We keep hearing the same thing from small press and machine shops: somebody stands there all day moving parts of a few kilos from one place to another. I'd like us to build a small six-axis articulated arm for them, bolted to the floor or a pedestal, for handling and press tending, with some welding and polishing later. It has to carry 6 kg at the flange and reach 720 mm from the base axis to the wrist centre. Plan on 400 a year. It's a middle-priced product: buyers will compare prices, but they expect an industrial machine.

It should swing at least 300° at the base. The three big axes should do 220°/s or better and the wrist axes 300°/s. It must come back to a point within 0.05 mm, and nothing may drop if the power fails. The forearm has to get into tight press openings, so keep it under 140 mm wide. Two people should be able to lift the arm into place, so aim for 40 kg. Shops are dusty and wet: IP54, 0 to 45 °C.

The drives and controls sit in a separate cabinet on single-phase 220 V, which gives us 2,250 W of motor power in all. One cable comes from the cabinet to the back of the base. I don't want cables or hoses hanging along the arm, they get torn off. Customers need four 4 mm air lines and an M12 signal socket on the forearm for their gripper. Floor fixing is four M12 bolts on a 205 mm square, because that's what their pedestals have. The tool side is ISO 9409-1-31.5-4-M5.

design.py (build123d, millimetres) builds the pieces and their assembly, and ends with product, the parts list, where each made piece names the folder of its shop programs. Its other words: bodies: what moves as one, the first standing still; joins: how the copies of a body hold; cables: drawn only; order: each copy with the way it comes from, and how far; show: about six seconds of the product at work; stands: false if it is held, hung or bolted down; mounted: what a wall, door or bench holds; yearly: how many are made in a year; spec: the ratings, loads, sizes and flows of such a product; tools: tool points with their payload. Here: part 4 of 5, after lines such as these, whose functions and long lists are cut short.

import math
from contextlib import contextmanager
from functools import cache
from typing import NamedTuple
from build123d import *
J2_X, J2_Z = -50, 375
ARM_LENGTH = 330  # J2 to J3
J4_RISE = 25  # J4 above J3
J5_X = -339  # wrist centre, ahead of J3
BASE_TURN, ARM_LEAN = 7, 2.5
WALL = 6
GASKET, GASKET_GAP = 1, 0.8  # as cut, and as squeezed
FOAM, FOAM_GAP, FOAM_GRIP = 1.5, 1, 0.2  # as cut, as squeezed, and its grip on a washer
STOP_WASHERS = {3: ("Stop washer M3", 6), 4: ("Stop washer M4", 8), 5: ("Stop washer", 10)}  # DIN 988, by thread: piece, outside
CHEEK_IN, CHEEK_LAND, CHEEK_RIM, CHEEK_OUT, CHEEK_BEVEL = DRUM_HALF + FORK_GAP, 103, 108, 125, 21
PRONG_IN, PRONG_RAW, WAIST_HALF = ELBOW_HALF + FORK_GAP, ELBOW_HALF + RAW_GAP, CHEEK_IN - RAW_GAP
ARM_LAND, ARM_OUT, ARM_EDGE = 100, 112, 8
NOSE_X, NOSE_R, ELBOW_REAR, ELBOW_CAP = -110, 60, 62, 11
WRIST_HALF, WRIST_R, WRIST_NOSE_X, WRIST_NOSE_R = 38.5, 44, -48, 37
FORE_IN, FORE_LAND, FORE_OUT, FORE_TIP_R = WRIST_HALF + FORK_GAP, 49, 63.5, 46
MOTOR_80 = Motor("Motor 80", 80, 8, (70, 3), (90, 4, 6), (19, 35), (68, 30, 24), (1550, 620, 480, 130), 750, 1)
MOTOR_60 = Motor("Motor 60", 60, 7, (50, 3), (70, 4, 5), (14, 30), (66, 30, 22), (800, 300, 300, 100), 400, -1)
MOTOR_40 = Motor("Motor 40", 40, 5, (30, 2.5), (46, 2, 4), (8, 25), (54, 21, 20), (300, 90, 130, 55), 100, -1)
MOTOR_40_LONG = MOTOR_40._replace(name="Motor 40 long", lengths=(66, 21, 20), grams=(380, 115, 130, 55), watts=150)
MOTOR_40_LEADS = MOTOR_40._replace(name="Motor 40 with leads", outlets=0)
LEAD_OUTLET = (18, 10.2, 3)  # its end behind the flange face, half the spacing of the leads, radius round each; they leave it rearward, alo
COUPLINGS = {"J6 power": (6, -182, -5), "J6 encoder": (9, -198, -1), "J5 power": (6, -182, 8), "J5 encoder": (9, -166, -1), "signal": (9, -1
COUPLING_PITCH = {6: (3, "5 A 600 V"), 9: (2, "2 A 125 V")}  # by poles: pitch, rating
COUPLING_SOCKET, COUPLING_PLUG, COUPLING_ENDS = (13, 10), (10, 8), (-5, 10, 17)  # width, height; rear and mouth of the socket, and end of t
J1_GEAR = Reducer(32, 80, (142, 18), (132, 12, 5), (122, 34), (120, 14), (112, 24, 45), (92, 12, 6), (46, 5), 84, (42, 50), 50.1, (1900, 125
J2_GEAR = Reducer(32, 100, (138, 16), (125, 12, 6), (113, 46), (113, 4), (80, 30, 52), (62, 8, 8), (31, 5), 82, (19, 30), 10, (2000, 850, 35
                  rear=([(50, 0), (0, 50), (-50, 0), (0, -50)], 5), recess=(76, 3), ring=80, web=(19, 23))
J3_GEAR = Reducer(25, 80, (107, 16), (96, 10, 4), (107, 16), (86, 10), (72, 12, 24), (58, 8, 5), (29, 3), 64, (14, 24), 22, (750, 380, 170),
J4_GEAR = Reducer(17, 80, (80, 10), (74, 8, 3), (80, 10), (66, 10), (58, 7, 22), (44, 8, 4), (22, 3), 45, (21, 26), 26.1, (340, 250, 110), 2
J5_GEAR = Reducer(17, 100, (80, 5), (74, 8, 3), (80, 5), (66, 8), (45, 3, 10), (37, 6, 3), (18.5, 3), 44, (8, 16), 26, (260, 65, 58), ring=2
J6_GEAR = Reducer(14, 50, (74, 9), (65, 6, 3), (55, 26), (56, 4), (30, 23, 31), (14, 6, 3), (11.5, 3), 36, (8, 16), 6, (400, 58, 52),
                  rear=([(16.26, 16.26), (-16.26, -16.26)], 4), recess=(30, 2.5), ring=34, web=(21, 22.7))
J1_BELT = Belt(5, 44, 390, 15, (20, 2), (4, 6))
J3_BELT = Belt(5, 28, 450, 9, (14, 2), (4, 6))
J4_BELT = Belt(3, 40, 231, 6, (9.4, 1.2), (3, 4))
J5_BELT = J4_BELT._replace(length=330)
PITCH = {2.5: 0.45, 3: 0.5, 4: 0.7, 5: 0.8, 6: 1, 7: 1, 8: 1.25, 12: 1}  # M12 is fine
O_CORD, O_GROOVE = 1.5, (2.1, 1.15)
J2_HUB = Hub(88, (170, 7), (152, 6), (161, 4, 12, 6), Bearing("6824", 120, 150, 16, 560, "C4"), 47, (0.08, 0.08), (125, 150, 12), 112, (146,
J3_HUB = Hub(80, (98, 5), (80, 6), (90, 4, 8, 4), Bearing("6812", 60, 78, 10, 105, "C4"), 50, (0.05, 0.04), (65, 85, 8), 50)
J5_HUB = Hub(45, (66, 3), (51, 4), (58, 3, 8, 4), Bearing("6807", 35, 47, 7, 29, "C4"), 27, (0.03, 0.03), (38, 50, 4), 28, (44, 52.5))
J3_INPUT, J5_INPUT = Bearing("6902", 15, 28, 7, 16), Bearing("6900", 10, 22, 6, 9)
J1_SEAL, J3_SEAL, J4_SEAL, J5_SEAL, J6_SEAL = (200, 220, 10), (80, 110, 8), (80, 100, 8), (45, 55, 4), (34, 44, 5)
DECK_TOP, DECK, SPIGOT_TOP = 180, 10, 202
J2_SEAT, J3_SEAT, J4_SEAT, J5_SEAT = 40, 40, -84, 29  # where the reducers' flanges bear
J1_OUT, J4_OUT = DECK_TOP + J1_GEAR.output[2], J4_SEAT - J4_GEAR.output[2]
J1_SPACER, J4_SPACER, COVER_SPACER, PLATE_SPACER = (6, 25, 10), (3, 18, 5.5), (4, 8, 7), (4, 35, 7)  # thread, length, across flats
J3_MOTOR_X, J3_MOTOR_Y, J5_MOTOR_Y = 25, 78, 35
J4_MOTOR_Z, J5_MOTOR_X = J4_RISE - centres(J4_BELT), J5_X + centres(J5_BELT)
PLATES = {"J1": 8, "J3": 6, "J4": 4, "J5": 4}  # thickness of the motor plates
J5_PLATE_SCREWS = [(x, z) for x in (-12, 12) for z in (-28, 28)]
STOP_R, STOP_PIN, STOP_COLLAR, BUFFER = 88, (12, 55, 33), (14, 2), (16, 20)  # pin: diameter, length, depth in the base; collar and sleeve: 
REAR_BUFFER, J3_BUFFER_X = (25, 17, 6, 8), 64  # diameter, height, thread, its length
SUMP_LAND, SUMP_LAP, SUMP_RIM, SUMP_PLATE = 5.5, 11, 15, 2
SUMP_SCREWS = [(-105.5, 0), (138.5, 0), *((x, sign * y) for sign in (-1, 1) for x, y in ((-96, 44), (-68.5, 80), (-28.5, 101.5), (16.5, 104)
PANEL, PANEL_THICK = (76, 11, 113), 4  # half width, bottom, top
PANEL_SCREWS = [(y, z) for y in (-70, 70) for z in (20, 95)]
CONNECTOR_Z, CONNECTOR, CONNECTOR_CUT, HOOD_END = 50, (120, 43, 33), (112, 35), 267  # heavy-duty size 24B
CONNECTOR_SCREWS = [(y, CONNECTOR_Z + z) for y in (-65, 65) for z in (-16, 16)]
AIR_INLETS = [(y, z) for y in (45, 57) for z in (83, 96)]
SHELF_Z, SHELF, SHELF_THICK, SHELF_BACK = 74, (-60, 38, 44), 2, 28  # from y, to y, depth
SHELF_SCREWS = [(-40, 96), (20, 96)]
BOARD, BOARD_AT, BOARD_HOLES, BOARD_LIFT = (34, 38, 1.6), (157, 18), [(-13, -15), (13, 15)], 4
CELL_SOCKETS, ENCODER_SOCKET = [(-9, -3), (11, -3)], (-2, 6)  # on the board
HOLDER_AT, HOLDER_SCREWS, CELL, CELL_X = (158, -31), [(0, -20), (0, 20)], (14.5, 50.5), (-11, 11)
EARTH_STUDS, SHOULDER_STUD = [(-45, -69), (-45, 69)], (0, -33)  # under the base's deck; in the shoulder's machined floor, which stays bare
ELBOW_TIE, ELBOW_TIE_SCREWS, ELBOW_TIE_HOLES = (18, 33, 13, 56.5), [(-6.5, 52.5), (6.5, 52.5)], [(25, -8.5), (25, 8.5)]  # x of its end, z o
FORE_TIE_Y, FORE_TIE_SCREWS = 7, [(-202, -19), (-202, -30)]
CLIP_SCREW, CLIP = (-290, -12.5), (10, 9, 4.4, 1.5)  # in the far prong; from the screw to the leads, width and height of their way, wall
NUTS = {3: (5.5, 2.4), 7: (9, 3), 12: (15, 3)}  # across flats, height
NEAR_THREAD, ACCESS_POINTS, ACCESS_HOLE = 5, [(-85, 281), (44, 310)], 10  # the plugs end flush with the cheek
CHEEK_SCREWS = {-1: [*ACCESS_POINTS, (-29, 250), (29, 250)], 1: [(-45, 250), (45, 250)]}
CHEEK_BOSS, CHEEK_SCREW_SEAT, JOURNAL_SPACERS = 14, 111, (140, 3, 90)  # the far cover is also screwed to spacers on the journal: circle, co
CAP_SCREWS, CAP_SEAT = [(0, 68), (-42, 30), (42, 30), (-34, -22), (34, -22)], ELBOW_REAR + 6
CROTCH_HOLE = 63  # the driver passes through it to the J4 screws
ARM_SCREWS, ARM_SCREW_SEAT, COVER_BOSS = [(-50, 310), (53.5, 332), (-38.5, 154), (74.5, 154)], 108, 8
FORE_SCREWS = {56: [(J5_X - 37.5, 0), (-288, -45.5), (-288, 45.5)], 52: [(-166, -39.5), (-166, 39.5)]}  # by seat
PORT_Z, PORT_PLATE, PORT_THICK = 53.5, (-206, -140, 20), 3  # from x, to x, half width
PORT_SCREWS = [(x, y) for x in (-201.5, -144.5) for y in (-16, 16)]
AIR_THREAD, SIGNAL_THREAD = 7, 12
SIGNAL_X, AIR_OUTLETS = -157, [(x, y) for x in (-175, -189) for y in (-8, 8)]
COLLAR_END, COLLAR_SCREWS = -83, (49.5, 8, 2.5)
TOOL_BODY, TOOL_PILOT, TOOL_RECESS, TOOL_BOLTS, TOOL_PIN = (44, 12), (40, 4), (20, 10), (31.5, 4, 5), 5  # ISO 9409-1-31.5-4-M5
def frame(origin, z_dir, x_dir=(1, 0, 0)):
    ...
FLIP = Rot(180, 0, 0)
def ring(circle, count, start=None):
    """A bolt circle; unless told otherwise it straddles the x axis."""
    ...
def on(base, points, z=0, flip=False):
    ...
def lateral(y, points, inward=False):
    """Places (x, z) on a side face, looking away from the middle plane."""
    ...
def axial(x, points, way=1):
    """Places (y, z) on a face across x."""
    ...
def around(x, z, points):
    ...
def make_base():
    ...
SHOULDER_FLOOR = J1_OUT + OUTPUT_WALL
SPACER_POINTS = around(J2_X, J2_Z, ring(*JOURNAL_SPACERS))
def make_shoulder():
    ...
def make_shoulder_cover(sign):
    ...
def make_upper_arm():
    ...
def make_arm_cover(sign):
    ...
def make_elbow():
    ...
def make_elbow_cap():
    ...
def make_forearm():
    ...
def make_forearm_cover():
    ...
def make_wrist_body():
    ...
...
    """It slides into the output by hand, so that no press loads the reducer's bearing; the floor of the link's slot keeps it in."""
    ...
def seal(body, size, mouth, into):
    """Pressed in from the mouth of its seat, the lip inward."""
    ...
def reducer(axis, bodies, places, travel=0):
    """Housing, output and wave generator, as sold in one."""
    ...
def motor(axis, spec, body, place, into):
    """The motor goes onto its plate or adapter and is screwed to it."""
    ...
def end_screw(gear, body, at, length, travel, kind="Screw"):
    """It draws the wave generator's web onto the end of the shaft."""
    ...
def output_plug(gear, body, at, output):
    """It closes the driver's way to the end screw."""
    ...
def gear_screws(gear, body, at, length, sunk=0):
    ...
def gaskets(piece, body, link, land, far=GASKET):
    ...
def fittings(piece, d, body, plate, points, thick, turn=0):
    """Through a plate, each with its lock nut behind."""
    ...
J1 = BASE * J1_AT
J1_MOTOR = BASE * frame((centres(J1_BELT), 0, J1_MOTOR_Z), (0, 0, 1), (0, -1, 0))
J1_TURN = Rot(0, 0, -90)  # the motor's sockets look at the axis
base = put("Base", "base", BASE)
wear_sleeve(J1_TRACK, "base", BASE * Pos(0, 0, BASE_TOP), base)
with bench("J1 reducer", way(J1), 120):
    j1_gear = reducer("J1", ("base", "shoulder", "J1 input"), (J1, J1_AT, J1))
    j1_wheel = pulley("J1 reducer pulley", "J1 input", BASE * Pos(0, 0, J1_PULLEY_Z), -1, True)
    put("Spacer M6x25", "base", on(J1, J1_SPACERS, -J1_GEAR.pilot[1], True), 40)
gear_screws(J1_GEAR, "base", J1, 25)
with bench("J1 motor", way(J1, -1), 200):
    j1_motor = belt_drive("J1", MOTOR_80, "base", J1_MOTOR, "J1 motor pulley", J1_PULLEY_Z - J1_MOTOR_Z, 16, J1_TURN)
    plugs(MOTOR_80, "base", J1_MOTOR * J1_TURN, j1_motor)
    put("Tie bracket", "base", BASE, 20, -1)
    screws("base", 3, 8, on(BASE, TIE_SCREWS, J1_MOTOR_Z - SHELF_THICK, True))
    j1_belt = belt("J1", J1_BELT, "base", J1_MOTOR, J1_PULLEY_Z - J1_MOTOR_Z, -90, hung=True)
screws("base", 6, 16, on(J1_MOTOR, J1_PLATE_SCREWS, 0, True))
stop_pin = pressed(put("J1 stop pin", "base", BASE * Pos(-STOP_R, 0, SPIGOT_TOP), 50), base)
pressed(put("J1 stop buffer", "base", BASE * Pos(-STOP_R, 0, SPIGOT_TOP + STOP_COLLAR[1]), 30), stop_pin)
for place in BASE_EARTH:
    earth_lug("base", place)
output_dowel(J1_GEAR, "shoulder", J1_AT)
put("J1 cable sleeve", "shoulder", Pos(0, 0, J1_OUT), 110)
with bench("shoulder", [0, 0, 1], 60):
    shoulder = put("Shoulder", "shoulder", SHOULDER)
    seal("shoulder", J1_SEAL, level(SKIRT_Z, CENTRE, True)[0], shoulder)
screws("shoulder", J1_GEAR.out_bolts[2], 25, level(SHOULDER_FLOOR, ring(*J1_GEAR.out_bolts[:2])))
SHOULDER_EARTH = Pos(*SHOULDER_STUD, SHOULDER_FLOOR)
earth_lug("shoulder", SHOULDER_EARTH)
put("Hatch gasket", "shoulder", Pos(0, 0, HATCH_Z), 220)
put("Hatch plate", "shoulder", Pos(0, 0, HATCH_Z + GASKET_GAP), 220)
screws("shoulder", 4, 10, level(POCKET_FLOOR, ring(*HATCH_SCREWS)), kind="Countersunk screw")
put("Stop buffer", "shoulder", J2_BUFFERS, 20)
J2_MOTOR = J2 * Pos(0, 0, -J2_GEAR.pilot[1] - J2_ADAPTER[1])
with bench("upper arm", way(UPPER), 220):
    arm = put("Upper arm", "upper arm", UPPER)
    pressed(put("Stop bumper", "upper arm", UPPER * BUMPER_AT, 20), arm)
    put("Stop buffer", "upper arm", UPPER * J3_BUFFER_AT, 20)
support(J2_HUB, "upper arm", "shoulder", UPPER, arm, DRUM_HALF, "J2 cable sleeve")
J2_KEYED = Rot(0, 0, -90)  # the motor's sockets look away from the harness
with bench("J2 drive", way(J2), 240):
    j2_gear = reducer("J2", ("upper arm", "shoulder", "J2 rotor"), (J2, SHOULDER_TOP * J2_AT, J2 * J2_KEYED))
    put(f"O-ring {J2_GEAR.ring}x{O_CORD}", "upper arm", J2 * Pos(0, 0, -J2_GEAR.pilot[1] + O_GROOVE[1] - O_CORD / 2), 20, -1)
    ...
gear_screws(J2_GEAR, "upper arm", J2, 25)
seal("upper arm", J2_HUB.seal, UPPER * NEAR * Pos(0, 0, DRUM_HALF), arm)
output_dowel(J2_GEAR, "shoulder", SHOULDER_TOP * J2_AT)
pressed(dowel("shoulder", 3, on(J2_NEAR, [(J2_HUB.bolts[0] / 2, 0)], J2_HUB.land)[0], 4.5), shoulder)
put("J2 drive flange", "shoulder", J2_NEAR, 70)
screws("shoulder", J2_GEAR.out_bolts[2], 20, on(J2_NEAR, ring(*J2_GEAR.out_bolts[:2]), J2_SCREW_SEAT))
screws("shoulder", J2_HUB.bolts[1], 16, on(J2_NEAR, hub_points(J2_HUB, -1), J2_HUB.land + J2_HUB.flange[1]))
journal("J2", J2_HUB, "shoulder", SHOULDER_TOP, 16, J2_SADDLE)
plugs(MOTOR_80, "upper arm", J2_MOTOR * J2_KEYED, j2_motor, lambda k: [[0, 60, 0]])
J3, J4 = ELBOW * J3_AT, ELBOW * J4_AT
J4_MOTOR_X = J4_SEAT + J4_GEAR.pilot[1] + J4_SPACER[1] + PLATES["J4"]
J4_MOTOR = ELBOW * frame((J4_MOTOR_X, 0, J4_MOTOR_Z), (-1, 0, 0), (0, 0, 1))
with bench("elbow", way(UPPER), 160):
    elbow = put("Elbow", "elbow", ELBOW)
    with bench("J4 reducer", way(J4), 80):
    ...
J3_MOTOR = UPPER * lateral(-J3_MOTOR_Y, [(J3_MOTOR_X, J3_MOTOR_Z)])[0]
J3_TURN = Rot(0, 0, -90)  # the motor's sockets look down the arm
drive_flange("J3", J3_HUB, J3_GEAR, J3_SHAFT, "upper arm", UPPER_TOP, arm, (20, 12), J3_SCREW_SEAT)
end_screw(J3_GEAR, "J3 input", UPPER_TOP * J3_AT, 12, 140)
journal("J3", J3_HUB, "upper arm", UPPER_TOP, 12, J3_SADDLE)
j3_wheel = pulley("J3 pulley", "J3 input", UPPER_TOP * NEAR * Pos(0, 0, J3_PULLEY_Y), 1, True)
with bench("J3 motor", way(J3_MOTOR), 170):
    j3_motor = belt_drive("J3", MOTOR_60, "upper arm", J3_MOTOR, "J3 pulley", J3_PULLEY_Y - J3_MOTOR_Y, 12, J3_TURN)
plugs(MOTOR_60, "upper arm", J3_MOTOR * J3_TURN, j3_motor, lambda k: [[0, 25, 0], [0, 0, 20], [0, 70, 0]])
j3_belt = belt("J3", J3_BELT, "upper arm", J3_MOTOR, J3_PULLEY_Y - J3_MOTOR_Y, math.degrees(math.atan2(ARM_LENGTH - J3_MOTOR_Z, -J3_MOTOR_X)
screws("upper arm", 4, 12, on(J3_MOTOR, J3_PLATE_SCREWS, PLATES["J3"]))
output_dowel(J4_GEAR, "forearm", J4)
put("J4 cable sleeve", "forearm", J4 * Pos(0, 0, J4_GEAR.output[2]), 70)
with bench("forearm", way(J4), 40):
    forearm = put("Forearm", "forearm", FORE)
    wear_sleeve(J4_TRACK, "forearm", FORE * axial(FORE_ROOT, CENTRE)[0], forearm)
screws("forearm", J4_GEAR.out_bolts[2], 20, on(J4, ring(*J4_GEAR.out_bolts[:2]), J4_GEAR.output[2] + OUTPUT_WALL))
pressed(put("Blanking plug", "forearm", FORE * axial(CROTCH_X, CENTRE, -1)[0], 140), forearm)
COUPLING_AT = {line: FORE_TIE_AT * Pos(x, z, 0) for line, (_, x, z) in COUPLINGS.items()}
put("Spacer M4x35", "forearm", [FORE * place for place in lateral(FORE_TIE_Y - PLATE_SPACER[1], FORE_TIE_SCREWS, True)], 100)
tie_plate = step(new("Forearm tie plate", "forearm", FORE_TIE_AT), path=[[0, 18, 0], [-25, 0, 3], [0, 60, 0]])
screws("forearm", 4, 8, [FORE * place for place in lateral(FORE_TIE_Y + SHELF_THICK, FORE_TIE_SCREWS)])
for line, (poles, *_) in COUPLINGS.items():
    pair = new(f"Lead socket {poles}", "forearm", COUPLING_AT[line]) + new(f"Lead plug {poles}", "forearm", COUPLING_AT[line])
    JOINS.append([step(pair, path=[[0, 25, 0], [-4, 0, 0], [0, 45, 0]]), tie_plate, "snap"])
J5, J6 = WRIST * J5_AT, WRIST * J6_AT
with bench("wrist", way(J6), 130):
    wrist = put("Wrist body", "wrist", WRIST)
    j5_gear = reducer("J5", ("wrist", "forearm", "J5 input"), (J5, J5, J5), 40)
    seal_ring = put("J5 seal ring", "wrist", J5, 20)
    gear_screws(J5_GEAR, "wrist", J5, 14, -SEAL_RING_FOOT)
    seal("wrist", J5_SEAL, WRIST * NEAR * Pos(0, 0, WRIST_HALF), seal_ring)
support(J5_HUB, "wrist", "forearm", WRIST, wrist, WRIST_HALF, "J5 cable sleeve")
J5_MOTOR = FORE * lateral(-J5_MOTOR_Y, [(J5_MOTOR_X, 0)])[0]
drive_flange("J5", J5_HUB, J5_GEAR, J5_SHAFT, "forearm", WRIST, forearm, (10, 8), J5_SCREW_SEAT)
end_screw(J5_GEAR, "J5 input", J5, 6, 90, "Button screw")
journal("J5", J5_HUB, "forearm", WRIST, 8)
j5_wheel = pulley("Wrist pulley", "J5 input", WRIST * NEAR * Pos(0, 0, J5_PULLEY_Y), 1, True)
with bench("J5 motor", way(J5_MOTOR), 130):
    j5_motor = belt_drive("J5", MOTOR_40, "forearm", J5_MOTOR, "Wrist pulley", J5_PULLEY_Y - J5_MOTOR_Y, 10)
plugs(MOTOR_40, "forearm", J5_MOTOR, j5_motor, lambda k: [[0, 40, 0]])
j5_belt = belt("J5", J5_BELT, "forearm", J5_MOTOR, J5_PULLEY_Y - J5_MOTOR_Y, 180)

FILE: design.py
screws("forearm", 3, 10, on(J5_MOTOR, J5_PLATE_SCREWS, PLATES["J5"]))

# ---- J6 goes into the wrist from the front; its leads go ahead of it and are drawn out through the J5 sleeve, which their outlet stops short of
J6_MOTOR = J6 * Pos(0, 0, -J6_GEAR.pilot[1])
with bench("J6 drive", way(J6), 110):
    j6_gear = reducer("J6", ("wrist", "tool flange", "J6 rotor"), (J6, J6, J6))
    put(f"O-ring {J6_GEAR.ring}x{O_CORD}", "wrist", J6_MOTOR * Pos(0, 0, O_GROOVE[1] - O_CORD / 2), 20, -1)
    j6_motor = motor("J6", MOTOR_40_LEADS, "wrist", J6_MOTOR, 10)
    end_screw(J6_GEAR, "J6 rotor", J6, 8, 30)
    output_plug(J6_GEAR, "tool flange", J6, j6_gear[1])
gear_screws(J6_GEAR, "wrist", J6, 12, 3)
collar = put("Seal collar", "wrist", J6, 20)
screws("wrist", COLLAR_SCREWS[2], 16, on(J6, ring(*COLLAR_SCREWS[:2]), WRIST_NOSE_X - COLLAR_END))
seal("wrist", J6_SEAL, J6 * Pos(0, 0, WRIST_NOSE_X - COLLAR_END + 0.1), collar)
output_dowel(J6_GEAR, "tool flange", J6)
tool = put("Tool flange", "tool flange", J6, 30)
screws("tool flange", J6_GEAR.out_bolts[2], 12, on(J6, ring(*J6_GEAR.out_bolts[:2]), TOOL_FACE - TOOL_RECESS[1]))
CLIP_AT = FORE * lateral(FORE_LAND, [CLIP_SCREW])[0]
put("Cable clip", "forearm", CLIP_AT, 20)
screws("forearm", 3, 8, [CLIP_AT], 2 * CLIP[3])

# ---- ports on the forearm
PORT = FORE * Pos(0, 0, PORT_Z + GASKET_GAP)
put("Port gasket", "forearm", FORE * Pos(0, 0, PORT_Z), 30)
with bench("ports", way(PORT), 30):
    put("Port plate", "forearm", PORT)
    fittings("Signal socket", SIGNAL_THREAD, "forearm", PORT, [(SIGNAL_X, 0)], PORT_THICK, 30)
    fittings("Air fitting", AIR_THREAD, "forearm", PORT, AIR_OUTLETS, PORT_THICK)
screws("forearm", 3, 10, on(PORT, PORT_SCREWS, PORT_THICK), kind="Button screw")

# ---- the rear panel with connector and batteries, and the bottom plate
REAR = BASE * Plane.YZ.offset(PANEL_X).location
CONNECTOR_AT = REAR * Pos(0, CONNECTOR_Z, PANEL_THICK)
HOLDER = BASE * Pos(*HOLDER_AT, SHELF_TOP)
BOARD_PLACE = BASE * Pos(*BOARD_AT, SHELF_TOP + BOARD_LIFT)
put("Rear panel gasket", "base", REAR * Pos(0, 0, -FOAM_GAP), 30)
put("Stop washer M4", "base", on(REAR, PANEL_SCREWS, -FOAM_GAP), 10)
with bench("rear panel", way(REAR), 80):
    put("Rear panel", "base", REAR)
    step(new("Connector housing", "base", CONNECTOR_AT) + new("Connector hood", "base", CONNECTOR_AT)
         + new("Connector latch", "base", CONNECTOR_AT, CONNECTOR_AT * Rot(0, 0, 180)), way(REAR), 40)
    screws("base", 4, 8, on(REAR, CONNECTOR_SCREWS, PANEL_THICK + 4), travel=110)
    fittings("Air fitting", AIR_THREAD, "base", REAR, AIR_INLETS, PANEL_THICK, 30)
    step(new("Battery bracket", "base", BASE), way(REAR, -1), 40)
    screws("base", 3, 6, on(REAR, SHELF_SCREWS, -SHELF_THICK, True))
    put("Board spacer", "base", on(BOARD_PLACE, BOARD_HOLES, -BOARD_LIFT), 40)
    put("Battery board", "base", BOARD_PLACE, 40)
    screws("base", 3, 12, on(BOARD_PLACE, BOARD_HOLES, BOARD[2]))
    holder = step(new("Cell holder", "base", HOLDER), way(REAR, -1), 60)
    screws("base", 3, 8, on(HOLDER, HOLDER_SCREWS, 2), travel=40)
    put("Nut M3", "base", on(BASE, SHELF_HOLES, SHELF_Z, True), 5)
    cells = new("Lithium cell", "base", *(HOLDER * frame((x, CELL[1] / 2, CELL[0] / 2 + 2), (0, -1, 0)) for x in CELL_X))
    step(cells, way(PLACES["Lithium cell"][0]), 60)
    JOINS.extend([cell, holder, "clamp"] for cell in cells)
screws("base", 4, 12, on(REAR, PANEL_SCREWS, PANEL_THICK), kind="Button screw")
put("Bottom gasket", "base", BASE * Pos(0, 0, SUMP_LAND - GASKET), 30, -1)
put("Bottom plate", "base", BASE * Pos(0, 0, SUMP_LAND - GASKET_GAP - SUMP_PLATE), 30, -1)
screws("base", 4, 10, on(BASE, SUMP_SCREWS, SUMP_LAND - GASKET_GAP - SUMP_PLATE, True), kind="Button screw")

# ---- the covers
put("Spacer M4x8", "shoulder", lateral(J2_TOP, SPACER_POINTS), 20)
gaskets("Shoulder gasket {}", "shoulder", SHOULDER, CHEEK_LAND)
put("Stop washer", "shoulder", lateral(-CHEEK_LAND, CHEEK_SCREWS[-1]), 10)
step(new("Shoulder cover near", "shoulder", SHOULDER), [0, -1, 0], 40)
screws("shoulder", NEAR_THREAD, 30, lateral(-CHEEK_IN - WALL, CHEEK_SCREWS[-1], True), travel=230)
for place in lateral(CHEEK_IN + WALL, ACCESS_POINTS):
    pressed(put(f"Sealing plug {ACCESS_HOLE}", "shoulder", place, 30), shoulder)
step(new("Shoulder cover far", "shoulder", SHOULDER), [0, 1, 0], 40)
screws("shoulder", 4, 16, lateral(CHEEK_SCREW_SEAT, CHEEK_SCREWS[1]))
screws("shoulder", 4, 12, lateral(CHEEK_SCREW_SEAT, SPACER_POINTS), travel=30)
gaskets("Arm gasket", "upper arm", UPPER, ARM_LAND, FOAM)
gaskets("Forearm gasket", "forearm", FORE, FORE_LAND)
for sign, name in ((-1, "near"), (1, "far")):
    put("Stop washer M3", "upper arm", [UPPER * place for place in lateral(sign * ARM_LAND, ARM_SCREWS)], 10)
    step(new(f"Arm cover {name}", "upper arm", UPPER), [0, sign, 0], 40)
    screws("upper arm", 3, 14, [UPPER * place for place in lateral(sign * ARM_SCREW_SEAT, ARM_SCREWS)])
    step(new("Forearm cover", "forearm", FORE * FLIP if sign < 0 else FORE), [0, sign, 0], 40)
    for y, points in FORE_SCREWS.items():
        screws("forearm", 3, y - FORE_LAND + 5, [FORE * place for place in lateral(sign * y, points)])
put("Cap gasket", "elbow", ELBOW * Plane.YZ.offset(ELBOW_REAR).location, 40)
step(new("Elbow cap", "elbow", ELBOW), way(J4, -1), 40)
screws("elbow", 3, 12, [ELBOW * place for place in axial(CAP_SEAT, CAP_SCREWS)])


def copies(piece, shape):
    return [place * shape for place in PLACES[piece]]


# ================================================================ the harness
# The lines are tied on both sides of every joint, so that no plug or union is worked: at J1 to the bracket in the base and the J2 saddle, at J2 to that saddle and the J2 sleeve,
# at J3 to the J3 saddle and the elbow's bracket, at J4 to that bracket and the forearm's plate, at J5 to the clip and the J5 sleeve. Between ties they lie loose and greased.
# In the forearm's root they make a loose turn and a half, so that J4 twists 475 mm of them or more, by under 360 degrees a metre, and the turn gives what they need in length.
# The loom is made and tested on the bench, and drawn in from the base with its plugs on, one after the other and the air tubes last.
# A servo plug is too thick for the way between the J2 motor and its sleeve, so the power cables of J3 and J4 go in with bare crimp contacts, which click into their plugs at the motors.
# To change the J4 belt, five plugs and four tubes are pulled in the forearm and drawn back into the elbow. The ties are left out
X, Y, Z = Vector(1, 0, 0), Vector(0, 1, 0), Vector(0, 0, 1)
BEND, LAY = 22, 4.5  # radius of the harness, pitch of the lines in it
COLUMNS = (0, LAY, 9.3, 14.5)
INSERT_X, BASE_WAY, OVER_J2_MOTOR, J2_BOW = PANEL_X + PANEL_THICK - 20, 57, 46, 10
ELBOW_LOOP = (50, 38, 19)  # x, y, radius
J4_LOOP, J4_BEND = [(-137, 0, 0), (-137, 39, 0), (-137, 39, -39), (-137, -39, -39), (-137, -39, 36), (-153, 34, 36), (-154, 34, -39), (-182, -30, -39)], 19.3
J5_COIL, J6_LANE = (27, 55.5, 15.5), -37  # the turn round the J5 sleeve: half width, y, radius; z of the leads beside the J5 motor
# Points and headings of the J6 leads from the motor's bevels up the J5 sleeve and over its rim, and of the motors' leads where they bow behind their couplings.
J6_RISE = {1: [((-8.5, 22.5, 7.5), (0.8, 0.2, -0.5)), ((2, 37, -2), (0.2, 1, -0.3)), ((5.5, 55, 12), (-0.1, 0, 1)), ((-13, 55.5, 24), (-0.9, 0, -0.3))],
           -1: [((-7, 22.5, -8), (0.9, 0.3, 0.3)), ((6.5, 37, -4.5), (0.3, 1.1, -0.3)), ((10, 56.5, 12), (0, 0, 1)), ((-12, 55.5, 29.5), (-1.1, 0, -0.1))]}
BOWS = {"J5 power": ((-184.5, 40, 0), (-0.3, 0.9, -0.4)), "J5 encoder": ((-186, 40, 8), (-0.8, 0.5, 0.2)),
        "J6 power": ((-188, 47, -20), (0.8, -0.6, 0.3)), "J6 encoder": ((-198.5, 40.5, -23.5), (-0.3, -0.7, 0.6))}
# Between the J2 motor and its sleeve the three rows spread out into two.
SPREAD = {(-1, -1): (-2, -0.5), (0, -1): (-1, -0.5), (0, 0): (0, -0.5), (1, -1): (1, -0.5), (-1, 0): (-2, 0.5), (1, 0): (2, 0.5),
          **{(column, 1): (column, 0.5) for column in (-1, 0, 1)}, **{(2 * sign, row): (3 * sign, row) for sign in (-1, 1) for row in (-0.5, 0.5)}}


def leg(body, link, corners, flat=(X,), radius=BEND):
    """Stations (body, point, direction, across) along a line with rounded corners; the harness lies flat along the first of flat that it doesn't run along, or else level."""
    points = [Vector(p) for p in corners]
    ways = [(b - a).normalized() for a, b in zip(points, points[1:])]
    marks = [(points[0], ways[0])]
    for corner, before, after in zip(points[1:], ways, ways[1:]):
        tangent = radius * math.tan(math.radians(before.get_angle(after)) / 2)
        marks += [(corner - before * tangent, before), (corner + after * tangent, after)]
    turn = Location((0, 0, 0), link.orientation)
    stations = []
    for point, heading in marks + [(points[-1], ways[-1])]:
        across = next((v - heading * v.dot(heading) for v in flat if abs(v.dot(heading)) < 0.99), Z.cross(heading)).normalized()
        stations.append((body, (link * Pos(point)).position, (turn * Pos(heading)).position, (turn * Pos(across)).position))
    return stations


def lay(stations, column=0, row=0):
    """One line of the harness."""
    a = math.copysign(COLUMNS[abs(column)], column)
    return [[body, [round(v, 2) for v in point + across * a + heading.cross(across) * row * LAY], [round(v, 4) for v in heading]] for body, point, heading, across in stations]


def end(body, place, heading, x=0, y=0, z=0):
    """Where a line meets its terminal; heading is in the terminal's frame."""
    return lay(leg(body, place, [(x, y, z), Vector(x, y, z) + heading], (X, Y)))[:1]


J2_INWARD = Vector(J2_X, 0, J2_Z - HARNESS_Z).normalized()
IN_BASE = leg("base", BASE, [(100, BASE_WAY, CONNECTOR_Z), (0, BASE_WAY, CONNECTOR_Z), (0, BASE_WAY / 2, CONNECTOR_Z)], (Z,), BASE_WAY - 35)[:3] \
    + leg("base", BASE, [(0, BASE_WAY / 2, CONNECTOR_Z + 1), (0, 0, CONNECTOR_Z + 1), (0, 0, J1_MOTOR_Z - 8)], (Z, Y), 34)[2:]
IN_SHOULDER = leg("shoulder", SHOULDER, [(0, 0, J1_OUT - 10), (0, 0, HARNESS_Z), (0, J2_RIBBON_Y, HARNESS_Z), Vector(J2_X, J2_RIBBON_Y, J2_Z) - J2_INWARD * 50])
ACROSS_J2 = leg("upper arm", UPPER, [(-J2_BOW, J2_RIBBON_Y, -12), (-J2_BOW, J2_RIBBON_Y, 0)])[:1]
IN_ARM = leg("upper arm", UPPER, [(0, J2_RIBBON_Y, 0), (0, J2_RIBBON_Y, OVER_J2_MOTOR), (0, 26, OVER_J2_MOTOR), (0, 26, 100), (0, J3_RIBBON_Y, 200),
                                  (0, J3_RIBBON_Y, ARM_LENGTH), (0, PRONG_IN, ARM_LENGTH)])[1:-1]
LOOP = [(0, PRONG_IN, 0), (0, ELBOW_LOOP[1], 0), (*ELBOW_LOOP[:2], J4_RISE - 5), (ELBOW_LOOP[0], 0, J4_RISE), (ELBOW_TIE_HOLES[0][0] - 5, 0, J4_RISE)]
IN_ELBOW = [station for k, station in enumerate(leg("elbow", ELBOW, LOOP, (), ELBOW_LOOP[2])) if k not in (0, 4)]
THROUGH_J4 = leg("elbow", ELBOW, [(J4_MOTOR_X, 0, J4_RISE), (J4_SEAT, 0, J4_RISE)], (-Y,))[:1] \
    + leg("forearm", FORE, [(J4_OUT + 10, 0, 0), *J4_LOOP, (*J4_LOOP[-1][:2], 0)], (-X, -Y), J4_BEND)[:-1]
TO_J2 = IN_BASE + IN_SHOULDER + ACROSS_J2


def to_arm(column, row, stations=None):
    return from_insert(column, row) + lay(TO_J2 + IN_ARM[:1], column, row) + lay(IN_ARM[1:3], *SPREAD[column, row]) + lay(IN_ARM[3:stations], column, row)


def to_forearm(column, row):
    return to_arm(column, row) + lay(IN_ELBOW + THROUGH_J4, column, row)


def from_insert(column, row):
    return end("base", BASE, -X, INSERT_X, 44 + row * LAY, CONNECTOR_Z + 0.85 * math.copysign(COLUMNS[abs(column)], column))


def cable(d, colour, *runs):
    return {"d": d, "finish": f"{colour} plastic", "through": [station for run in runs for station in run]}


def free(body, link, *marks):
    """Stations of a single line, each a point and its heading."""
    return [station for point, heading in marks for station in end(body, link, Vector(heading), *point)]


def into_plug(body, link, spec, place, k, corners, radius):
    """Round some corners in the link's frame, and straight into the plug's boot."""
    boot = link.inverse() * place * socket_place(spec, k) * Pos(boot_end(k))
    return lay(leg(body, link, [*corners, (boot * Pos(1.2 * radius, 0, 0)).position, boot.position], (X, Y), radius))


def to_coupling(line, column, row):
    """From the loop up the near side of the forearm's plate, and into a plug."""
    (_, x, z), rising = COUPLINGS[line], riser(column, row)
    corners = [rising, (*rising[:2], z), (x, FORE_TIE_Y + SHELF_THICK - COUPLING_ENDS[2], z)]
    bend = leg("forearm", FORE, corners, (X,), 13.5)[1:] if x == rising[0] else []
    return to_forearm(column, row) + (lay(bend) or end("forearm", COUPLING_AT[line], -Z, 0, 0, COUPLING_ENDS[2]))


def riser(column, row):
    """Where a line stands upright at the end of the loop."""
    x, y, z = J4_LOOP[-1]
    return x - column * LAY, y - row * LAY, z + J4_BEND


def socket_end(line):
    _, x, z = COUPLINGS[line]
    return x, FORE_TIE_Y + SHELF_THICK - COUPLING_ENDS[0], z


def j6_lead(k, line):
    """From the outlet along the motor, up the J5 sleeve and round it, so that J5 winds and unwinds this turn; then through the clip to its coupling."""
    (half, y, radius), lane, clip = J5_COIL, FORE_LAND + CLIP[3] + CLIP[2] / 2, CLIP_SCREW[1] - CLIP[0]
    clip_x, low, (x, rear, z) = CLIP_SCREW[0] - J5_X, J6_LANE + k * LAY / 2, socket_end(line)
    outlet = (WRIST_NOSE_X + J6_GEAR.pilot[1] + LEAD_OUTLET[0], MOTOR_40.frame / 2, k * LEAD_OUTLET[1])
    turn = [(-half, y, 0), (-half, y, clip), (half, y, clip), (clip_x - 12, lane, clip), (clip_x + 6, lane, clip)]
    back = [(J5_MOTOR_X - 12, lane, low), (J5_MOTOR_X + 20, lane, low)]
    return free("wrist", WRIST, (outlet, X), *J6_RISE[k]) + lay(leg("forearm", WRIST, turn, (Y, -X), radius), 0, k / 2) \
        + lay(leg("forearm", FORE, back, (Z,))) + free("forearm", FORE, BOWS[line], ((x, rear, z), -Y))


def motor_cables():
    """For each motor a power and brake cable, and an encoder cable. J1's loop lets the rear panel come out to change the cells."""
    lines = []
    for k, colour, kind in ((1, "orange", "power"), (-1, "green", "encoder")):
        large, medium, small = (6, 5, 4.4) if k > 0 else (4, 4, 4)
        j5_lay, j6_lay = ((0, 0), (0, -1)) if k > 0 else ((-1, -1), (1, -1))
        to_j1 = [(INSERT_X, -15 * k, CONNECTOR_Z - 8), (140, -15 * k, CONNECTOR_Z - 8), (140, -58 * k, 28)]
        to_j2 = free("upper arm", UPPER, ((12 * k, J2_RIBBON_Y, 12), Z), ((30 * k, 102, 30), (k, -0.3, 0)), ((47 * k, 92, 10), (0, -0.35, -1)))
        to_j3 = [(COLUMNS[2], 26 + k * LAY / 2, 72), (COLUMNS[2], 26 + k * LAY / 2, 85), (J3_MOTOR_X - 14 * k, 29 + 3 * k, 112)]
        to_j4 = [(15, -LAY * (k > 0), J4_RISE - 2 * LAY), (-18, -LAY * (k > 0), J4_RISE - 2 * LAY), (-18, -28, -18) if k > 0 else (-18, 40, 12)]
        to_j5 = free("forearm", FORE, (socket_end(f"J5 {kind}"), Y), BOWS[f"J5 {kind}"]) + end("forearm", J5_MOTOR * socket_place(MOTOR_40, k), -X, *boot_end(k))
        lines += [cable(large, colour, into_plug("base", BASE, MOTOR_80, J1_MOTOR * J1_TURN, k, to_j1, 20)),
                  cable(large, colour, from_insert(3 * k, 0), lay(TO_J2[:-1], 3 * k), to_j2, end("upper arm", J2_MOTOR * J2_KEYED * socket_place(MOTOR_80, k), -X, *boot_end(k))),
                  cable(medium, colour, to_arm(2, k / 2, 4), into_plug("upper arm", UPPER, MOTOR_60, J3_MOTOR * J3_TURN, k, to_j3, 18)),
                  cable(small, colour, to_arm(-2, k / 2), lay(IN_ELBOW[1:], k > 0, -2), into_plug("elbow", ELBOW, MOTOR_40_LONG, J4_MOTOR, k, to_j4, 13.5)[1:]),
                  cable(small, colour, to_coupling(f"J5 {kind}", *j5_lay)),
                  cable(small, colour, to_j5),
                  cable(small, colour, to_coupling(f"J6 {kind}", *j6_lay)),
                  cable(small, colour, j6_lead(k, f"J6 {kind}"))]
    return lines

def tool_lines():
    """Four air tubes and the signal cable, from the rear panel to the ports on the forearm."""
    inner, (x, y, z) = PORT_Z + GASKET_GAP + PORT_THICK - 10, socket_end("signal")
    bow = y + (SIGNAL_X - x) / 2
    pigtail = free("forearm", FORE, ((x, y, z), Y), (((x + SIGNAL_X) / 2, bow, z), X), ((SIGNAL_X, y, z), -Y), ((SIGNAL_X, 0, z + y), Z), ((SIGNAL_X, 0, inner), Z))
    lines = [cable(4, "grey", to_coupling("signal", 0, 1)), cable(4, "grey", pigtail)]
    for (x, y), inlet in zip(AIR_OUTLETS, AIR_INLETS):
        column, row = 1 if x < J4_LOOP[-1][0] else -1, int(y < 0)
        foot, over = riser(column, row), inner - 17.5 + row * LAY
        rise = leg("forearm", FORE, [foot, (*foot[:2], over), (x, y, over), (x, y, inner)], (X,), 12.5)[1:]
        lines.append(cable(4, "blue", end("base", REAR, -Z, *inlet, PANEL_THICK - 10), to_forearm(column, row)[1:], lay(rise)))
    return lines


def base_cables():
    """Earth, the shoulder's bond, the batteries' leads, and the supply cable from the cabinet."""
    top, over, lane = SHELF_TOP + BOARD_LIFT + BOARD[2], SHELF_Z + 32, PANEL_X - SHELF[2] - 6
    cell_y, cell_z, (x, y) = HOLDER_AT[1] + CELL[1] / 2, SHELF_TOP + 2 + CELL[0] / 2, around(*BOARD_AT, [ENCODER_SOCKET])[0]
    (stud_x, stud_y), stud_z, drop = EARTH_STUDS[1], DECK_TOP - DECK - LUG_END[2], EARTH_STUDS[1][0] - LUG_END[0] - 13
    earth = leg("base", BASE, [(INSERT_X, *EARTH_PIN), (drop, *EARTH_PIN), (drop, -stud_y, stud_z), (stud_x - LUG_END[0], -stud_y, stud_z)], (Y,), 12)
    bond = leg("base", BASE, [(stud_x - LUG_END[0], stud_y, stud_z), (drop, stud_y, stud_z), (drop, COLUMNS[3], CONNECTOR_Z + 5), (drop / 2, COLUMNS[3], CONNECTOR_Z + 5)], (Y,), 12)
    leads = [[(HOLDER_AT[0] + dx, cell_y, cell_z), (HOLDER_AT[0] + dx, cell_y + 7, cell_z), (HOLDER_AT[0] + dx, cell_y + 7, over), (*socket, over), (*socket, top)]
             for dx, socket in zip(CELL_X, around(*BOARD_AT, CELL_SOCKETS))]
    to_stud = free("shoulder", SHOULDER, ((COLUMNS[3], -LAY, SHOULDER_FLOOR - 3), Z), ((24, -13, SHOULDER_FLOOR + 11), (1, -1, 0)), ((28, -26, SHOULDER_FLOOR + 8), (-0.2, -1, -0.5)))
    return [cable(2.5, "yellow", lay(earth)),
            cable(2.5, "yellow", lay(bond), lay(IN_BASE[3:] + IN_SHOULDER[:1], 3, 1), to_stud, end("shoulder", SHOULDER_EARTH, -X, *LUG_END)),
            *(cable(2, "red", lay(leg("base", BASE, corners, radius=6.5))) for corners in leads),
            cable(3.5, "red", lay(leg("base", BASE, [(x, y, top), (x, y, over), (lane, y, over), (lane, y, CONNECTOR_Z + 10), (INSERT_X, y, CONNECTOR_Z + 10)], (Y,), 11))),
            {"d": SUPPLY_CABLE, "finish": "black rubber", "through": [end("base", BASE, Vector(heading), *point)[0] for point, heading in SUPPLY_WAY]}]


EARTH_PIN, LUG_END = (-52, CONNECTOR_Z - 13), (16, 0, 2.2)
SUPPLY_CABLE = 36
SUPPLY_WAY = [((HOOD_END + 14, 0, CONNECTOR_Z), (1, 0, 0)), ((330, -32, 33), (1, -1.1, -0.5)), ((365, -60, 19), (1, -0.3, -0.1)), ((410, -50, 19), (1, 0.6, 0)),
              ((465, -11, 24), (1, 0.8, 0.1))]


# ================================================================ the product
WHITE, STEEL, RUBBER, ALUMINIUM = "#f2f2f0 paint", "nickel steel", "black rubber", "aluminium"
FOAM_GASKETS = ["Rear panel gasket", "Arm gasket", "Shoulder gasket near"]


def made_pieces():
    lots = [(["Base", "Shoulder", "Shoulder cover near", "Shoulder cover far", "Upper arm", "Arm cover near", "Arm cover far", "Elbow", "Elbow cap", "Forearm",
              "Forearm cover", "Wrist body"], "aluminium A356", WHITE),
            ([name for name in TURNED if name.endswith(("drive flange", "journal", "adapter"))], "aluminium 7075-T6", ALUMINIUM),
            ([*PULLEYS, *(name for name in FLAT if name.endswith("motor plate")), "Bottom plate", "Port plate", "J2 cable sleeve", "J5 cable sleeve", "J5 seal ring"], "aluminium 6061-T6", ALUMINIUM),
            (["Rear panel", "Hatch plate"], "aluminium 6061-T6", WHITE),
            (["J1 cable sleeve", "J4 cable sleeve"], "acetal (POM)", "white plastic"),
            (["Seal collar", "Tool flange"], "steel C45", STEEL),
            (["J3 input shaft", "J5 input shaft"], "steel C45", "steel"),
            (["J1 stop pin"], "alloy steel 42CrMo4", "steel"),
            (["Harness saddle", "Battery bracket", "Tie bracket", "Elbow tie bracket", "Forearm tie plate"], "galvanised steel DX51D", "zinc steel"),
            ([name for name in PLACES if "gasket" in name and name not in FOAM_GASKETS], "silicone", "#c9c9c6 rubber"),
            (FOAM_GASKETS, "foam", "#c9c9c6 rubber"),  # closed-cell EPDM
            (["Battery board"], "FR4", "green plastic"),
            (["Stop bumper"], "aluminium 1050-H14", WHITE)]
    return {name: {"folder": name.lower().replace(" ", "_"), "material": material, "finish": finish} for names, material, finish in lots for name in names}


def bought(name, material, finish, grams=None, threads=(), **more):
    return {"bought": name, "material": material, "finish": finish, **({"grams": grams} if grams else {}), **({"threads": list(threads)} if threads else {}), **more}


def bought_pieces():
    pieces = {}
    for spec in (MOTOR_80, MOTOR_60, MOTOR_40, MOTOR_40_LONG, MOTOR_40_LEADS):
        name = f"AC servo motor {spec.watts} W 220 V, frame {spec.frame}, 3000 rpm rated, 6000 at most, with 24 V brake and 23-bit absolute encoder" + ", flying leads" * (not spec.outlets)
        name += ", shaft oil seal" * (spec in (MOTOR_80, MOTOR_40_LEADS))  # the motors of J2 and J6 close their reducer's grease
        for part, finish, grams in zip(("stator", "rotor", "brake", "encoder"), ("black paint", "steel", "black paint", "dark grey plastic"), spec.grams):
            pieces[f"{spec.name} {part}"] = bought(name, "steel", finish, grams, [thread(*rotor_tap(spec))] * (part == "rotor"))
    for axis, gear in GEARS.items():
        name = f"strain wave reducer size {gear.size}, {gear.ratio}:1, {'hollow, ' * bool(gear.tail)}{'flat, ' * (gear is J5_GEAR)}with crossed-roller bearing, {axis} type"
        for part, taps, grams in zip(("reducer housing", "reducer output", "wave generator"), (housing_taps(gear), output_taps(gear), ()), gear.grams):
            pieces[f"{axis} {part}"] = bought(name, "steel", "steel", grams, [thread(*tap) for tap in taps])
    for axis, spec in BELTS.items():
        pieces[f"{axis} belt"] = bought(f"timing belt HTD {spec.length}-{spec.pitch}M-{spec.width}", "rubber", RUBBER)
    for spec in (J2_HUB.bearing, J3_HUB.bearing, J5_HUB.bearing, J3_INPUT, J5_INPUT):
        for part, share in (("outer", 0.65), ("inner", 0.35)):
            pieces[f"Bearing {spec.name} {part}"] = bought(f"ball bearing {spec.name}-2RS {spec.clearance} {spec.bore}x{spec.outside}x{spec.width}", "steel", "steel", round(share * spec.grams, 1))
    for name in PLACES:
        kind, _, size = name.rpartition(" ")
        if kind in STANDARDS:
            pieces[name] = {"bought": f"{STANDARDS[kind]} {size}", "finish": "steel" if kind == "Dowel" else "zinc steel"}
        elif kind == "Lip seal":
            pieces[name] = bought(f"NBR rotary lip seal, rubber-cased, {size}", "rubber NBR", RUBBER)
        elif kind == "O-ring":
            pieces[name] = bought(f"NBR O-ring {size}", "rubber NBR", RUBBER)
        elif kind == "Wear sleeve":
            pieces[name] = bought(f"wear sleeve for a lip seal {size}, hardened to 50 HRC and plunge-ground", "stainless steel 420", "stainless steel")
        elif kind == "Sealing plug":
            pieces[name] = bought(f"white NBR sealing plug for a {size} mm hole", "rubber NBR", "#e6e6e2 rubber")
        elif kind == "Key":
            pieces[name] = bought(f"parallel key DIN 6885 A {size}", "steel", "steel")
    for d, length, _ in (J1_SPACER, J4_SPACER, COVER_SPACER, PLATE_SPACER):
        pieces[f"Spacer M{d}x{length}"] = bought(f"hexagon spacer M{d}x{length}, male and female", "steel", "zinc steel", None,
                                                 [thread(Location(), d, 1.5 * d + 1, True), thread(Pos(0, 0, length), d, spacer_depth(d, length))])
    for d, (name, outside) in STOP_WASHERS.items():
        pieces[name] = bought(f"shim washer DIN 988 {d}x{outside}x{FOAM_GAP}", "steel", "zinc steel")
    for d in (AIR_THREAD, SIGNAL_THREAD):
        pieces[f"Lock nut M{d}"] = bought(f"lock nut M{d}x{PITCH[d]} of a panel fitting", "brass", STEEL, None, [thread(Pos(0, 0, NUTS[d][1]), d, NUTS[d][1])])
    for poles, (pitch, rating) in COUPLING_PITCH.items():
        for part in ("socket", "plug"):
            pieces[f"Lead {part} {poles}"] = bought(f"keyed, coded and latching panel coupling, {poles} poles at {pitch} mm pitch, {rating}", "PA6", "white plastic")
    connector = "heavy-duty connector size 24B, 108 poles + PE, 10 A 250 V, with hood and latches"
    return pieces | {
        "Servo plug": bought("keyed angled servo plug for power and brake, 5 contacts + PE, 7.5 A 250 V", "PA6", "black plastic", 10),
        "Encoder plug": bought("keyed angled encoder plug, 7 contacts, screened, 1 A 30 V", "PA6", "black plastic", 6),
        "Cable clip": bought("nylon P-clip for two 4.5 mm cables, M3", "PA6", "white plastic"),
        "Earth lug": bought("toothed ring terminal M4, 1.5 mm2", "copper", "tin"),
        "J1 stop buffer": bought("urethane buffer sleeve {} x {}".format(*BUFFER), "TPU", "yellow plastic"),
        "Stop buffer": bought("urethane buffer {} x {}, 90 Shore A, with M{} stud".format(*REAR_BUFFER), "TPU", "black rubber", 14, [thread(Location(), REAR_BUFFER[2], REAR_BUFFER[3] - 1, True)]),
        "Blanking plug": bought(f"blind rubber grommet {CROTCH_HOLE} mm", "rubber EPDM", "#e6e6e2 rubber"),
        "Air fitting": bought("push-in bulkhead union for 4 mm tube, M7, with face seal", "brass", "nickel steel", 6, [thread(Location(), AIR_THREAD, 10, True)]),
        "Signal socket": bought("M12 panel socket, 8 poles, 30 V 2 A, with face seal and cap", "brass", "nickel steel", 18, [thread(Location(), SIGNAL_THREAD, 10, True)]),
        "Connector housing": bought(connector, "aluminium", "#b9bcbe paint", 260),
        "Connector hood": bought(connector, "aluminium", "#b9bcbe paint", 380),
        "Connector latch": bought(connector, "stainless steel", "stainless steel", 25),
        "Board spacer": bought("nylon spacer 3.2 x 6 x 4", "PA6", "white plastic"),
        "Cell holder": bought("clip for two AA cells", "PA6", "black plastic"),
        "Lithium cell": bought("primary lithium cell ER14505, 3.6 V 2.4 Ah, with leads and PH plug", "steel", "purple plastic", 19)}


GEARS = {"J1": J1_GEAR, "J2": J2_GEAR, "J3": J3_GEAR, "J4": J4_GEAR, "J5": J5_GEAR, "J6": J6_GEAR}
BELTS = {"J1": J1_BELT, "J3": J3_BELT, "J4": J4_BELT, "J5": J5_BELT}
STANDARDS = {"Screw": "ISO4762", "Button screw": "ISO7380", "Countersunk screw": "ISO10642", "Set screw": "ISO4026", "Nut": "ISO4032", "Dowel": "ISO2338"}


class Joint(NamedTuple):
    on: str
    moves: str
    place: Location  # turns about its z
    range: tuple  # from the index marks
    pose: float
    rating: tuple  # rated and peak torque, speed
    gear: list
    motor: list
    carrier: str  # the link that holds the motor
    ratio: int  # turns of the reducer's input on the carrier
    belt: tuple = ()  # the motor's place, the reducer's pulley, the belt


# Rated torque is the lesser of the reducer's and of motor x ratio x efficiency. That is 0.75, but the hollow units drag: 0.65 on J1 and 0.5 on J4, which its motor limits.
# J1, J2 and J3 meet a stop beyond both ends of their ranges; those of the wrist are the controller's limits.
AXES = {  # ranges and ratings
    "J1": Joint("base", "shoulder", J1, (-170, 170), -BASE_TURN, (120, 300, 300), j1_gear, j1_motor, "base", -J1_GEAR.ratio, (J1_MOTOR, j1_wheel, j1_belt)),
    "J2": Joint("shoulder", "upper arm", UPPER * FAR_SIDE, (-124, 86), ARM_LEAN, (135, 330, 250), j2_gear, j2_motor, "upper arm", J2_GEAR.ratio),
    "J3": Joint("upper arm", "elbow", ELBOW * FAR_SIDE, (-58, 185), -ARM_LEAN, (63, 135, 330), j3_gear, j3_motor, "upper arm", J3_GEAR.ratio + 1, (J3_MOTOR, j3_wheel, j3_belt)),
    "J4": Joint("elbow", "forearm", J4, (-170, 170), 0, (19, 43, 375), j4_gear, j4_motor, "elbow", -J4_GEAR.ratio, (J4_MOTOR, j4_wheel, j4_belt)),
    "J5": Joint("forearm", "wrist", WRIST * FAR_SIDE, (-120, 120), 0, (16, 37, 350), j5_gear, j5_motor, "forearm", J5_GEAR.ratio + 1, (J5_MOTOR, j5_wheel, j5_belt)),
    "J6": Joint("wrist", "tool flange", J6, (-360, 360), 0, (5.4, 18, 600), j6_gear, j6_motor, "wrist", -J6_GEAR.ratio),
}


def hinge(name, on_body, moves, place, **more):
    return {"name": name, "type": "hinge", "on": on_body, "moves": moves, "at": list(place.position), "axis": way(place), **more}


def mechanism():
    joints, couples, drives = [], [], []
    for name, axis in AXES.items():
        rotor, driven = f"{name} rotor", f"{name} input" if axis.belt else f"{name} rotor"
        joints += [hinge(name, axis.on, axis.moves, axis.place, range=[limit - axis.pose for limit in axis.range]), hinge(driven, axis.carrier, driven, axis.place)]
        couples.append({"follows": driven, "drive": name, "ratio": axis.ratio, "between": [axis.gear[2], axis.gear[1 if axis.carrier == axis.on and axis.ratio < 0 else 0]], "unit": True})
        if axis.belt:
            place, wheel, loop = axis.belt
            joints.append(hinge(rotor, axis.carrier, rotor, place))
            couples.append({"follows": rotor, "drive": driven, "between": [axis.motor[4], wheel], "belt": loop})
        drives.append({"joint": name, "by": axis.motor[:2], **dict(zip(("rated", "peak", "speed"), axis.rating)), "brake": True})
    return {"joints": joints, "couples": couples, "drives": drives}


def pose(seconds, *angles):
    return {"move": dict(zip(AXES, angles)), "seconds": seconds}


if __name__ == "__main__":
    assembly = Compound(children=[
        *copies("Base", make_base()),  # Base
        *copies("Shoulder", make_shoulder()),  # Shoulder
        *copies("Shoulder cover near", make_shoulder_cover(-1)),  # Shoulder cover near
        *copies("Shoulder cover far", make_shoulder_cover(1)),  # Shoulder cover far
        *copies("Upper arm", make_upper_arm()),  # Upper arm
        *copies("Arm cover near", make_arm_cover(-1)),  # Arm cover near
        *copies("Arm cover far", make_arm_cover(1)),  # Arm cover far
        *copies("Elbow", make_elbow()),  # Elbow
        *copies("Elbow cap", make_elbow_cap()),  # Elbow cap
        *copies("Forearm", make_forearm()),  # Forearm
        *copies("Forearm cover", make_forearm_cover()),  # Forearm cover
        *copies("Wrist body", make_wrist_body()),  # Wrist body
        *copies("J2 drive flange", make_turned(*TURNED["J2 drive flange"])),  # J2 drive flange
        *copies("J3 drive flange", make_turned(*TURNED["J3 drive flange"])),  # J3 drive flange
        *copies("J5 drive flange", make_turned(*TURNED["J5 drive flange"])),  # J5 drive flange
        *copies("J2 journal", make_turned(*TURNED["J2 journal"])),  # J2 journal
        *copies("J3 journal", make_turned(*TURNED["J3 journal"])),  # J3 journal
        *copies("J5 journal", make_turned(*TURNED["J5 journal"])),  # J5 journal
        *copies("J2 motor adapter", make_turned(*TURNED["J2 motor adapter"])),  # J2 motor adapter
        *copies("J2 cable sleeve", make_turned(*TURNED["J2 cable sleeve"])),  # J2 cable sleeve
        *copies("J5 cable sleeve", make_turned(*TURNED["J5 cable sleeve"])),  # J5 cable sleeve
        *copies("J5 seal ring", make_turned(*TURNED["J5 seal ring"])),  # J5 seal ring
        *copies("J1 stop pin", make_turned(*TURNED["J1 stop pin"])),  # J1 stop pin
        *copies("Stop bumper", make_turned(*TURNED["Stop bumper"])),  # Stop bumper
        *copies("J1 motor pulley", make_pulley(*PULLEYS["J1 motor pulley"])),  # J1 motor pulley
        *copies("J1 reducer pulley", make_pulley(*PULLEYS["J1 reducer pulley"])),  # J1 reducer pulley
        *copies("J3 pulley", make_pulley(*PULLEYS["J3 pulley"])),  # J3 pulley
        *copies("Wrist pulley", make_pulley(*PULLEYS["Wrist pulley"])),  # Wrist pulley
        *copies("J4 reducer pulley", make_pulley(*PULLEYS["J4 reducer pulley"])),  # J4 reducer pulley
        *copies("J1 motor plate", make_plate(FLAT["J1 motor plate"])),  # J1 motor plate
        *copies("J3 motor plate", make_plate(FLAT["J3 motor plate"])),  # J3 motor plate
        *copies("J4 motor plate", make_plate(FLAT["J4 motor plate"])),  # J4 motor plate
        *copies("J5 motor plate", make_plate(FLAT["J5 motor plate"])),  # J5 motor plate
        *copies("Bottom plate", make_plate(FLAT["Bottom plate"])),  # Bottom plate
        *copies("Port plate", make_plate(FLAT["Port plate"])),  # Port plate
        *copies("Rear panel", make_plate(FLAT["Rear panel"])),  # Rear panel
        *copies("Hatch plate", make_plate(FLAT["Hatch plate"])),  # Hatch plate
        *copies("J1 cable sleeve", make_turned(*TURNED["J1 cable sleeve"])),  # J1 cable sleeve
        *copies("J4 cable sleeve", make_turned(*TURNED["J4 cable sleeve"])),  # J4 cable sleeve
        *copies("Seal collar", make_turned(*TURNED["Seal collar"])),  # Seal collar
        *copies("Tool flange", make_turned(*TURNED["Tool flange"])),  # Tool flange
        *copies("J3 input shaft", make_input_shaft(J3_SHAFT)),  # J3 input shaft
        *copies("J5 input shaft", make_input_shaft(J5_SHAFT)),  # J5 input shaft
        *copies("Harness saddle", make_saddle()),  # Harness saddle
        *copies("Battery bracket", make_battery_bracket()),  # Battery bracket
        *copies("Tie bracket", make_tie_bracket()),  # Tie bracket
        *copies("Elbow tie bracket", make_elbow_tie_bracket()),  # Elbow tie bracket
        *copies("Forearm tie plate", make_forearm_tie_plate()),  # Forearm tie plate
        *copies("Hatch gasket", make_plate(FLAT["Hatch gasket"])),  # Hatch gasket
        *copies("Port gasket", make_plate(FLAT["Port gasket"])),  # Port gasket
        *copies("Rear panel gasket", make_plate(FLAT["Rear panel gasket"])),  # Rear panel gasket
        *copies("Bottom gasket", make_plate(FLAT["Bottom gasket"])),  # Bottom gasket
        *copies("Shoulder gasket near", make_shoulder_gasket(-1)),  # Shoulder gasket near
        *copies("Shoulder gasket far", make_shoulder_gasket(1)),  # Shoulder gasket far
        *copies("Arm gasket", make_arm_gasket()),  # Arm gasket
        *copies("Forearm gasket", make_forearm_gasket()),  # Forearm gasket
        *copies("Cap gasket", make_cap_gasket()),  # Cap gasket
        *copies("Battery board", make_plate(FLAT["Battery board"])),  # Battery board
        *copies("Air fitting", make_air_fitting()),  # Air fitting
        *copies("Bearing 6900 inner", make_bearing_ring(J5_INPUT, outer=False)),  # Bearing 6900 inner
        *copies("Bearing 6900 outer", make_bearing_ring(J5_INPUT, outer=True)),  # Bearing 6900 outer
        *copies("Bearing 6807 inner", make_bearing_ring(J5_HUB.bearing, outer=False)),  # Bearing 6807 inner
        *copies("Bearing 6807 outer", make_bearing_ring(J5_HUB.bearing, outer=True)),  # Bearing 6807 outer
        *copies("Bearing 6812 inner", make_bearing_ring(J3_HUB.bearing, outer=False)),  # Bearing 6812 inner
        *copies("Bearing 6812 outer", make_bearing_ring(J3_HUB.bearing, outer=True)),  # Bearing 6812 outer
        *copies("Bearing 6824 inner", make_bearing_ring(J2_HUB.bearing, outer=False)),  # Bearing 6824 inner
        *copies("Bearing 6824 outer", make_bearing_ring(J2_HUB.bearing, outer=True)),  # Bearing 6824 outer
        *copies("Bearing 6902 inner", make_bearing_ring(J3_INPUT, outer=False)),  # Bearing 6902 inner
        *copies("Bearing 6902 outer", make_bearing_ring(J3_INPUT, outer=True)),  # Bearing 6902 outer
        *copies("Blanking plug", make_blanking_plug()),  # Blanking plug
        *copies("Board spacer", make_tube(3.2, 6, BOARD_LIFT)),  # Board spacer
        *copies("Cable clip", make_cable_clip()),  # Cable clip
        *copies("Cell holder", make_cell_holder()),  # Cell holder
        *copies("Connector hood", make_connector_hood()),  # Connector hood
        *copies("Connector housing", make_connector_housing()),  # Connector housing
        *copies("Connector latch", make_connector_latch()),  # Connector latch
        *copies("Earth lug", make_earth_lug()),  # Earth lug
        *copies("Encoder plug", make_plug(-1)),  # Encoder plug
        *copies("J1 belt", make_belt(J1_BELT)),  # J1 belt
        *copies("J1 reducer housing", make_gear_housing(J1_GEAR)),  # J1 reducer housing
        *copies("J1 reducer output", make_gear_output(J1_GEAR)),  # J1 reducer output
        *copies("J1 stop buffer", make_tube(STOP_PIN[0] - 0.4, *BUFFER)),  # J1 stop buffer
        *copies("J1 wave generator", make_wave_generator(J1_GEAR)),  # J1 wave generator
        *copies("J2 reducer housing", make_gear_housing(J2_GEAR)),  # J2 reducer housing
        *copies("J2 reducer output", make_gear_output(J2_GEAR)),  # J2 reducer output
        *copies("J2 wave generator", make_wave_generator(J2_GEAR)),  # J2 wave generator
        *copies("J3 belt", make_belt(J3_BELT)),  # J3 belt

        *copies("J3 reducer housing", make_gear_housing(J3_GEAR)),  # J3 reducer housing
        *copies("J3 reducer output", make_gear_output(J3_GEAR)),  # J3 reducer output
        *copies("J3 wave generator", make_wave_generator(J3_GEAR)),  # J3 wave generator
        *copies("J4 belt", make_belt(J4_BELT)),  # J4 belt
        *copies("J4 reducer housing", make_gear_housing(J4_GEAR)),  # J4 reducer housing
        *copies("J4 reducer output", make_gear_output(J4_GEAR)),  # J4 reducer output
        *copies("J4 wave generator", make_wave_generator(J4_GEAR)),  # J4 wave generator
        *copies("J5 belt", make_belt(J5_BELT)),  # J5 belt
        *copies("J5 reducer housing", make_gear_housing(J5_GEAR)),  # J5 reducer housing
        *copies("J5 reducer output", make_gear_output(J5_GEAR)),  # J5 reducer output
        *copies("J5 wave generator", make_wave_generator(J5_GEAR)),  # J5 wave generator
        *copies("J6 reducer housing", make_gear_housing(J6_GEAR)),  # J6 reducer housing
        *copies("J6 reducer output", make_gear_output(J6_GEAR)),  # J6 reducer output
        *copies("J6 wave generator", make_wave_generator(J6_GEAR)),  # J6 wave generator
        *copies("Key 3x3x6", make_key(J5_SHAFT.d, J5_SHAFT.key_length)),  # Key 3x3x6
        *copies("Key 5x5x12", make_key(J3_SHAFT.d, J3_SHAFT.key_length)),  # Key 5x5x12
        *copies("Lead plug 6", make_coupling_plug()),  # Lead plug 6
        *copies("Lead plug 9", make_coupling_plug()),  # Lead plug 9
        *copies("Lead socket 6", make_coupling_socket()),  # Lead socket 6
        *copies("Lead socket 9", make_coupling_socket()),  # Lead socket 9
        *copies("Lip seal 34x44x5", make_lip_seal(34, 44, 5)),  # Lip seal 34x44x5
        *copies("Lip seal 38x50x4", make_lip_seal(38, 50, 4)),  # Lip seal 38x50x4
        *copies("Lip seal 45x55x4", make_lip_seal(45, 55, 4)),  # Lip seal 45x55x4
        *copies("Lip seal 65x85x8", make_lip_seal(65, 85, 8)),  # Lip seal 65x85x8
        *copies("Lip seal 80x100x8", make_lip_seal(80, 100, 8)),  # Lip seal 80x100x8
        *copies("Lip seal 80x110x8", make_lip_seal(80, 110, 8)),  # Lip seal 80x110x8
        *copies("Lip seal 125x150x12", make_lip_seal(125, 150, 12)),  # Lip seal 125x150x12
        *copies("Lip seal 200x220x10", make_lip_seal(200, 220, 10)),  # Lip seal 200x220x10
        *copies("Lithium cell", make_cell()),  # Lithium cell
        *copies("Lock nut M7", make_nut(AIR_THREAD)),  # Lock nut M7
        *copies("Lock nut M12", make_nut(SIGNAL_THREAD)),  # Lock nut M12
        *copies("Motor 40 brake", make_brake(MOTOR_40)),  # Motor 40 brake
        *copies("Motor 40 encoder", make_encoder(MOTOR_40)),  # Motor 40 encoder
        *copies("Motor 40 rotor", make_rotor(MOTOR_40)),  # Motor 40 rotor
        *copies("Motor 40 stator", make_stator(MOTOR_40)),  # Motor 40 stator
        *copies("Motor 40 long brake", make_brake(MOTOR_40_LONG)),  # Motor 40 long brake
        *copies("Motor 40 long encoder", make_encoder(MOTOR_40_LONG)),  # Motor 40 long encoder
        *copies("Motor 40 long rotor", make_rotor(MOTOR_40_LONG)),  # Motor 40 long rotor
        *copies("Motor 40 long stator", make_stator(MOTOR_40_LONG)),  # Motor 40 long stator
        *copies("Motor 40 with leads brake", make_brake(MOTOR_40_LEADS)),  # Motor 40 with leads brake
        *copies("Motor 40 with leads encoder", make_encoder(MOTOR_40_LEADS)),  # Motor 40 with leads encoder
        *copies("Motor 40 with leads rotor", make_rotor(MOTOR_40_LEADS)),  # Motor 40 with leads rotor
        *copies("Motor 40 with leads stator", make_stator(MOTOR_40_LEADS)),  # Motor 40 with leads stator
        *copies("Motor 60 brake", make_brake(MOTOR_60)),  # Motor 60 brake
        *copies("Motor 60 encoder", make_encoder(MOTOR_60)),  # Motor 60 encoder
        *copies("Motor 60 rotor", make_rotor(MOTOR_60)),  # Motor 60 rotor
        *copies("Motor 60 stator", make_stator(MOTOR_60)),  # Motor 60 stator
        *copies("Motor 80 brake", make_brake(MOTOR_80)),  # Motor 80 brake
        *copies("Motor 80 encoder", make_encoder(MOTOR_80)),  # Motor 80 encoder
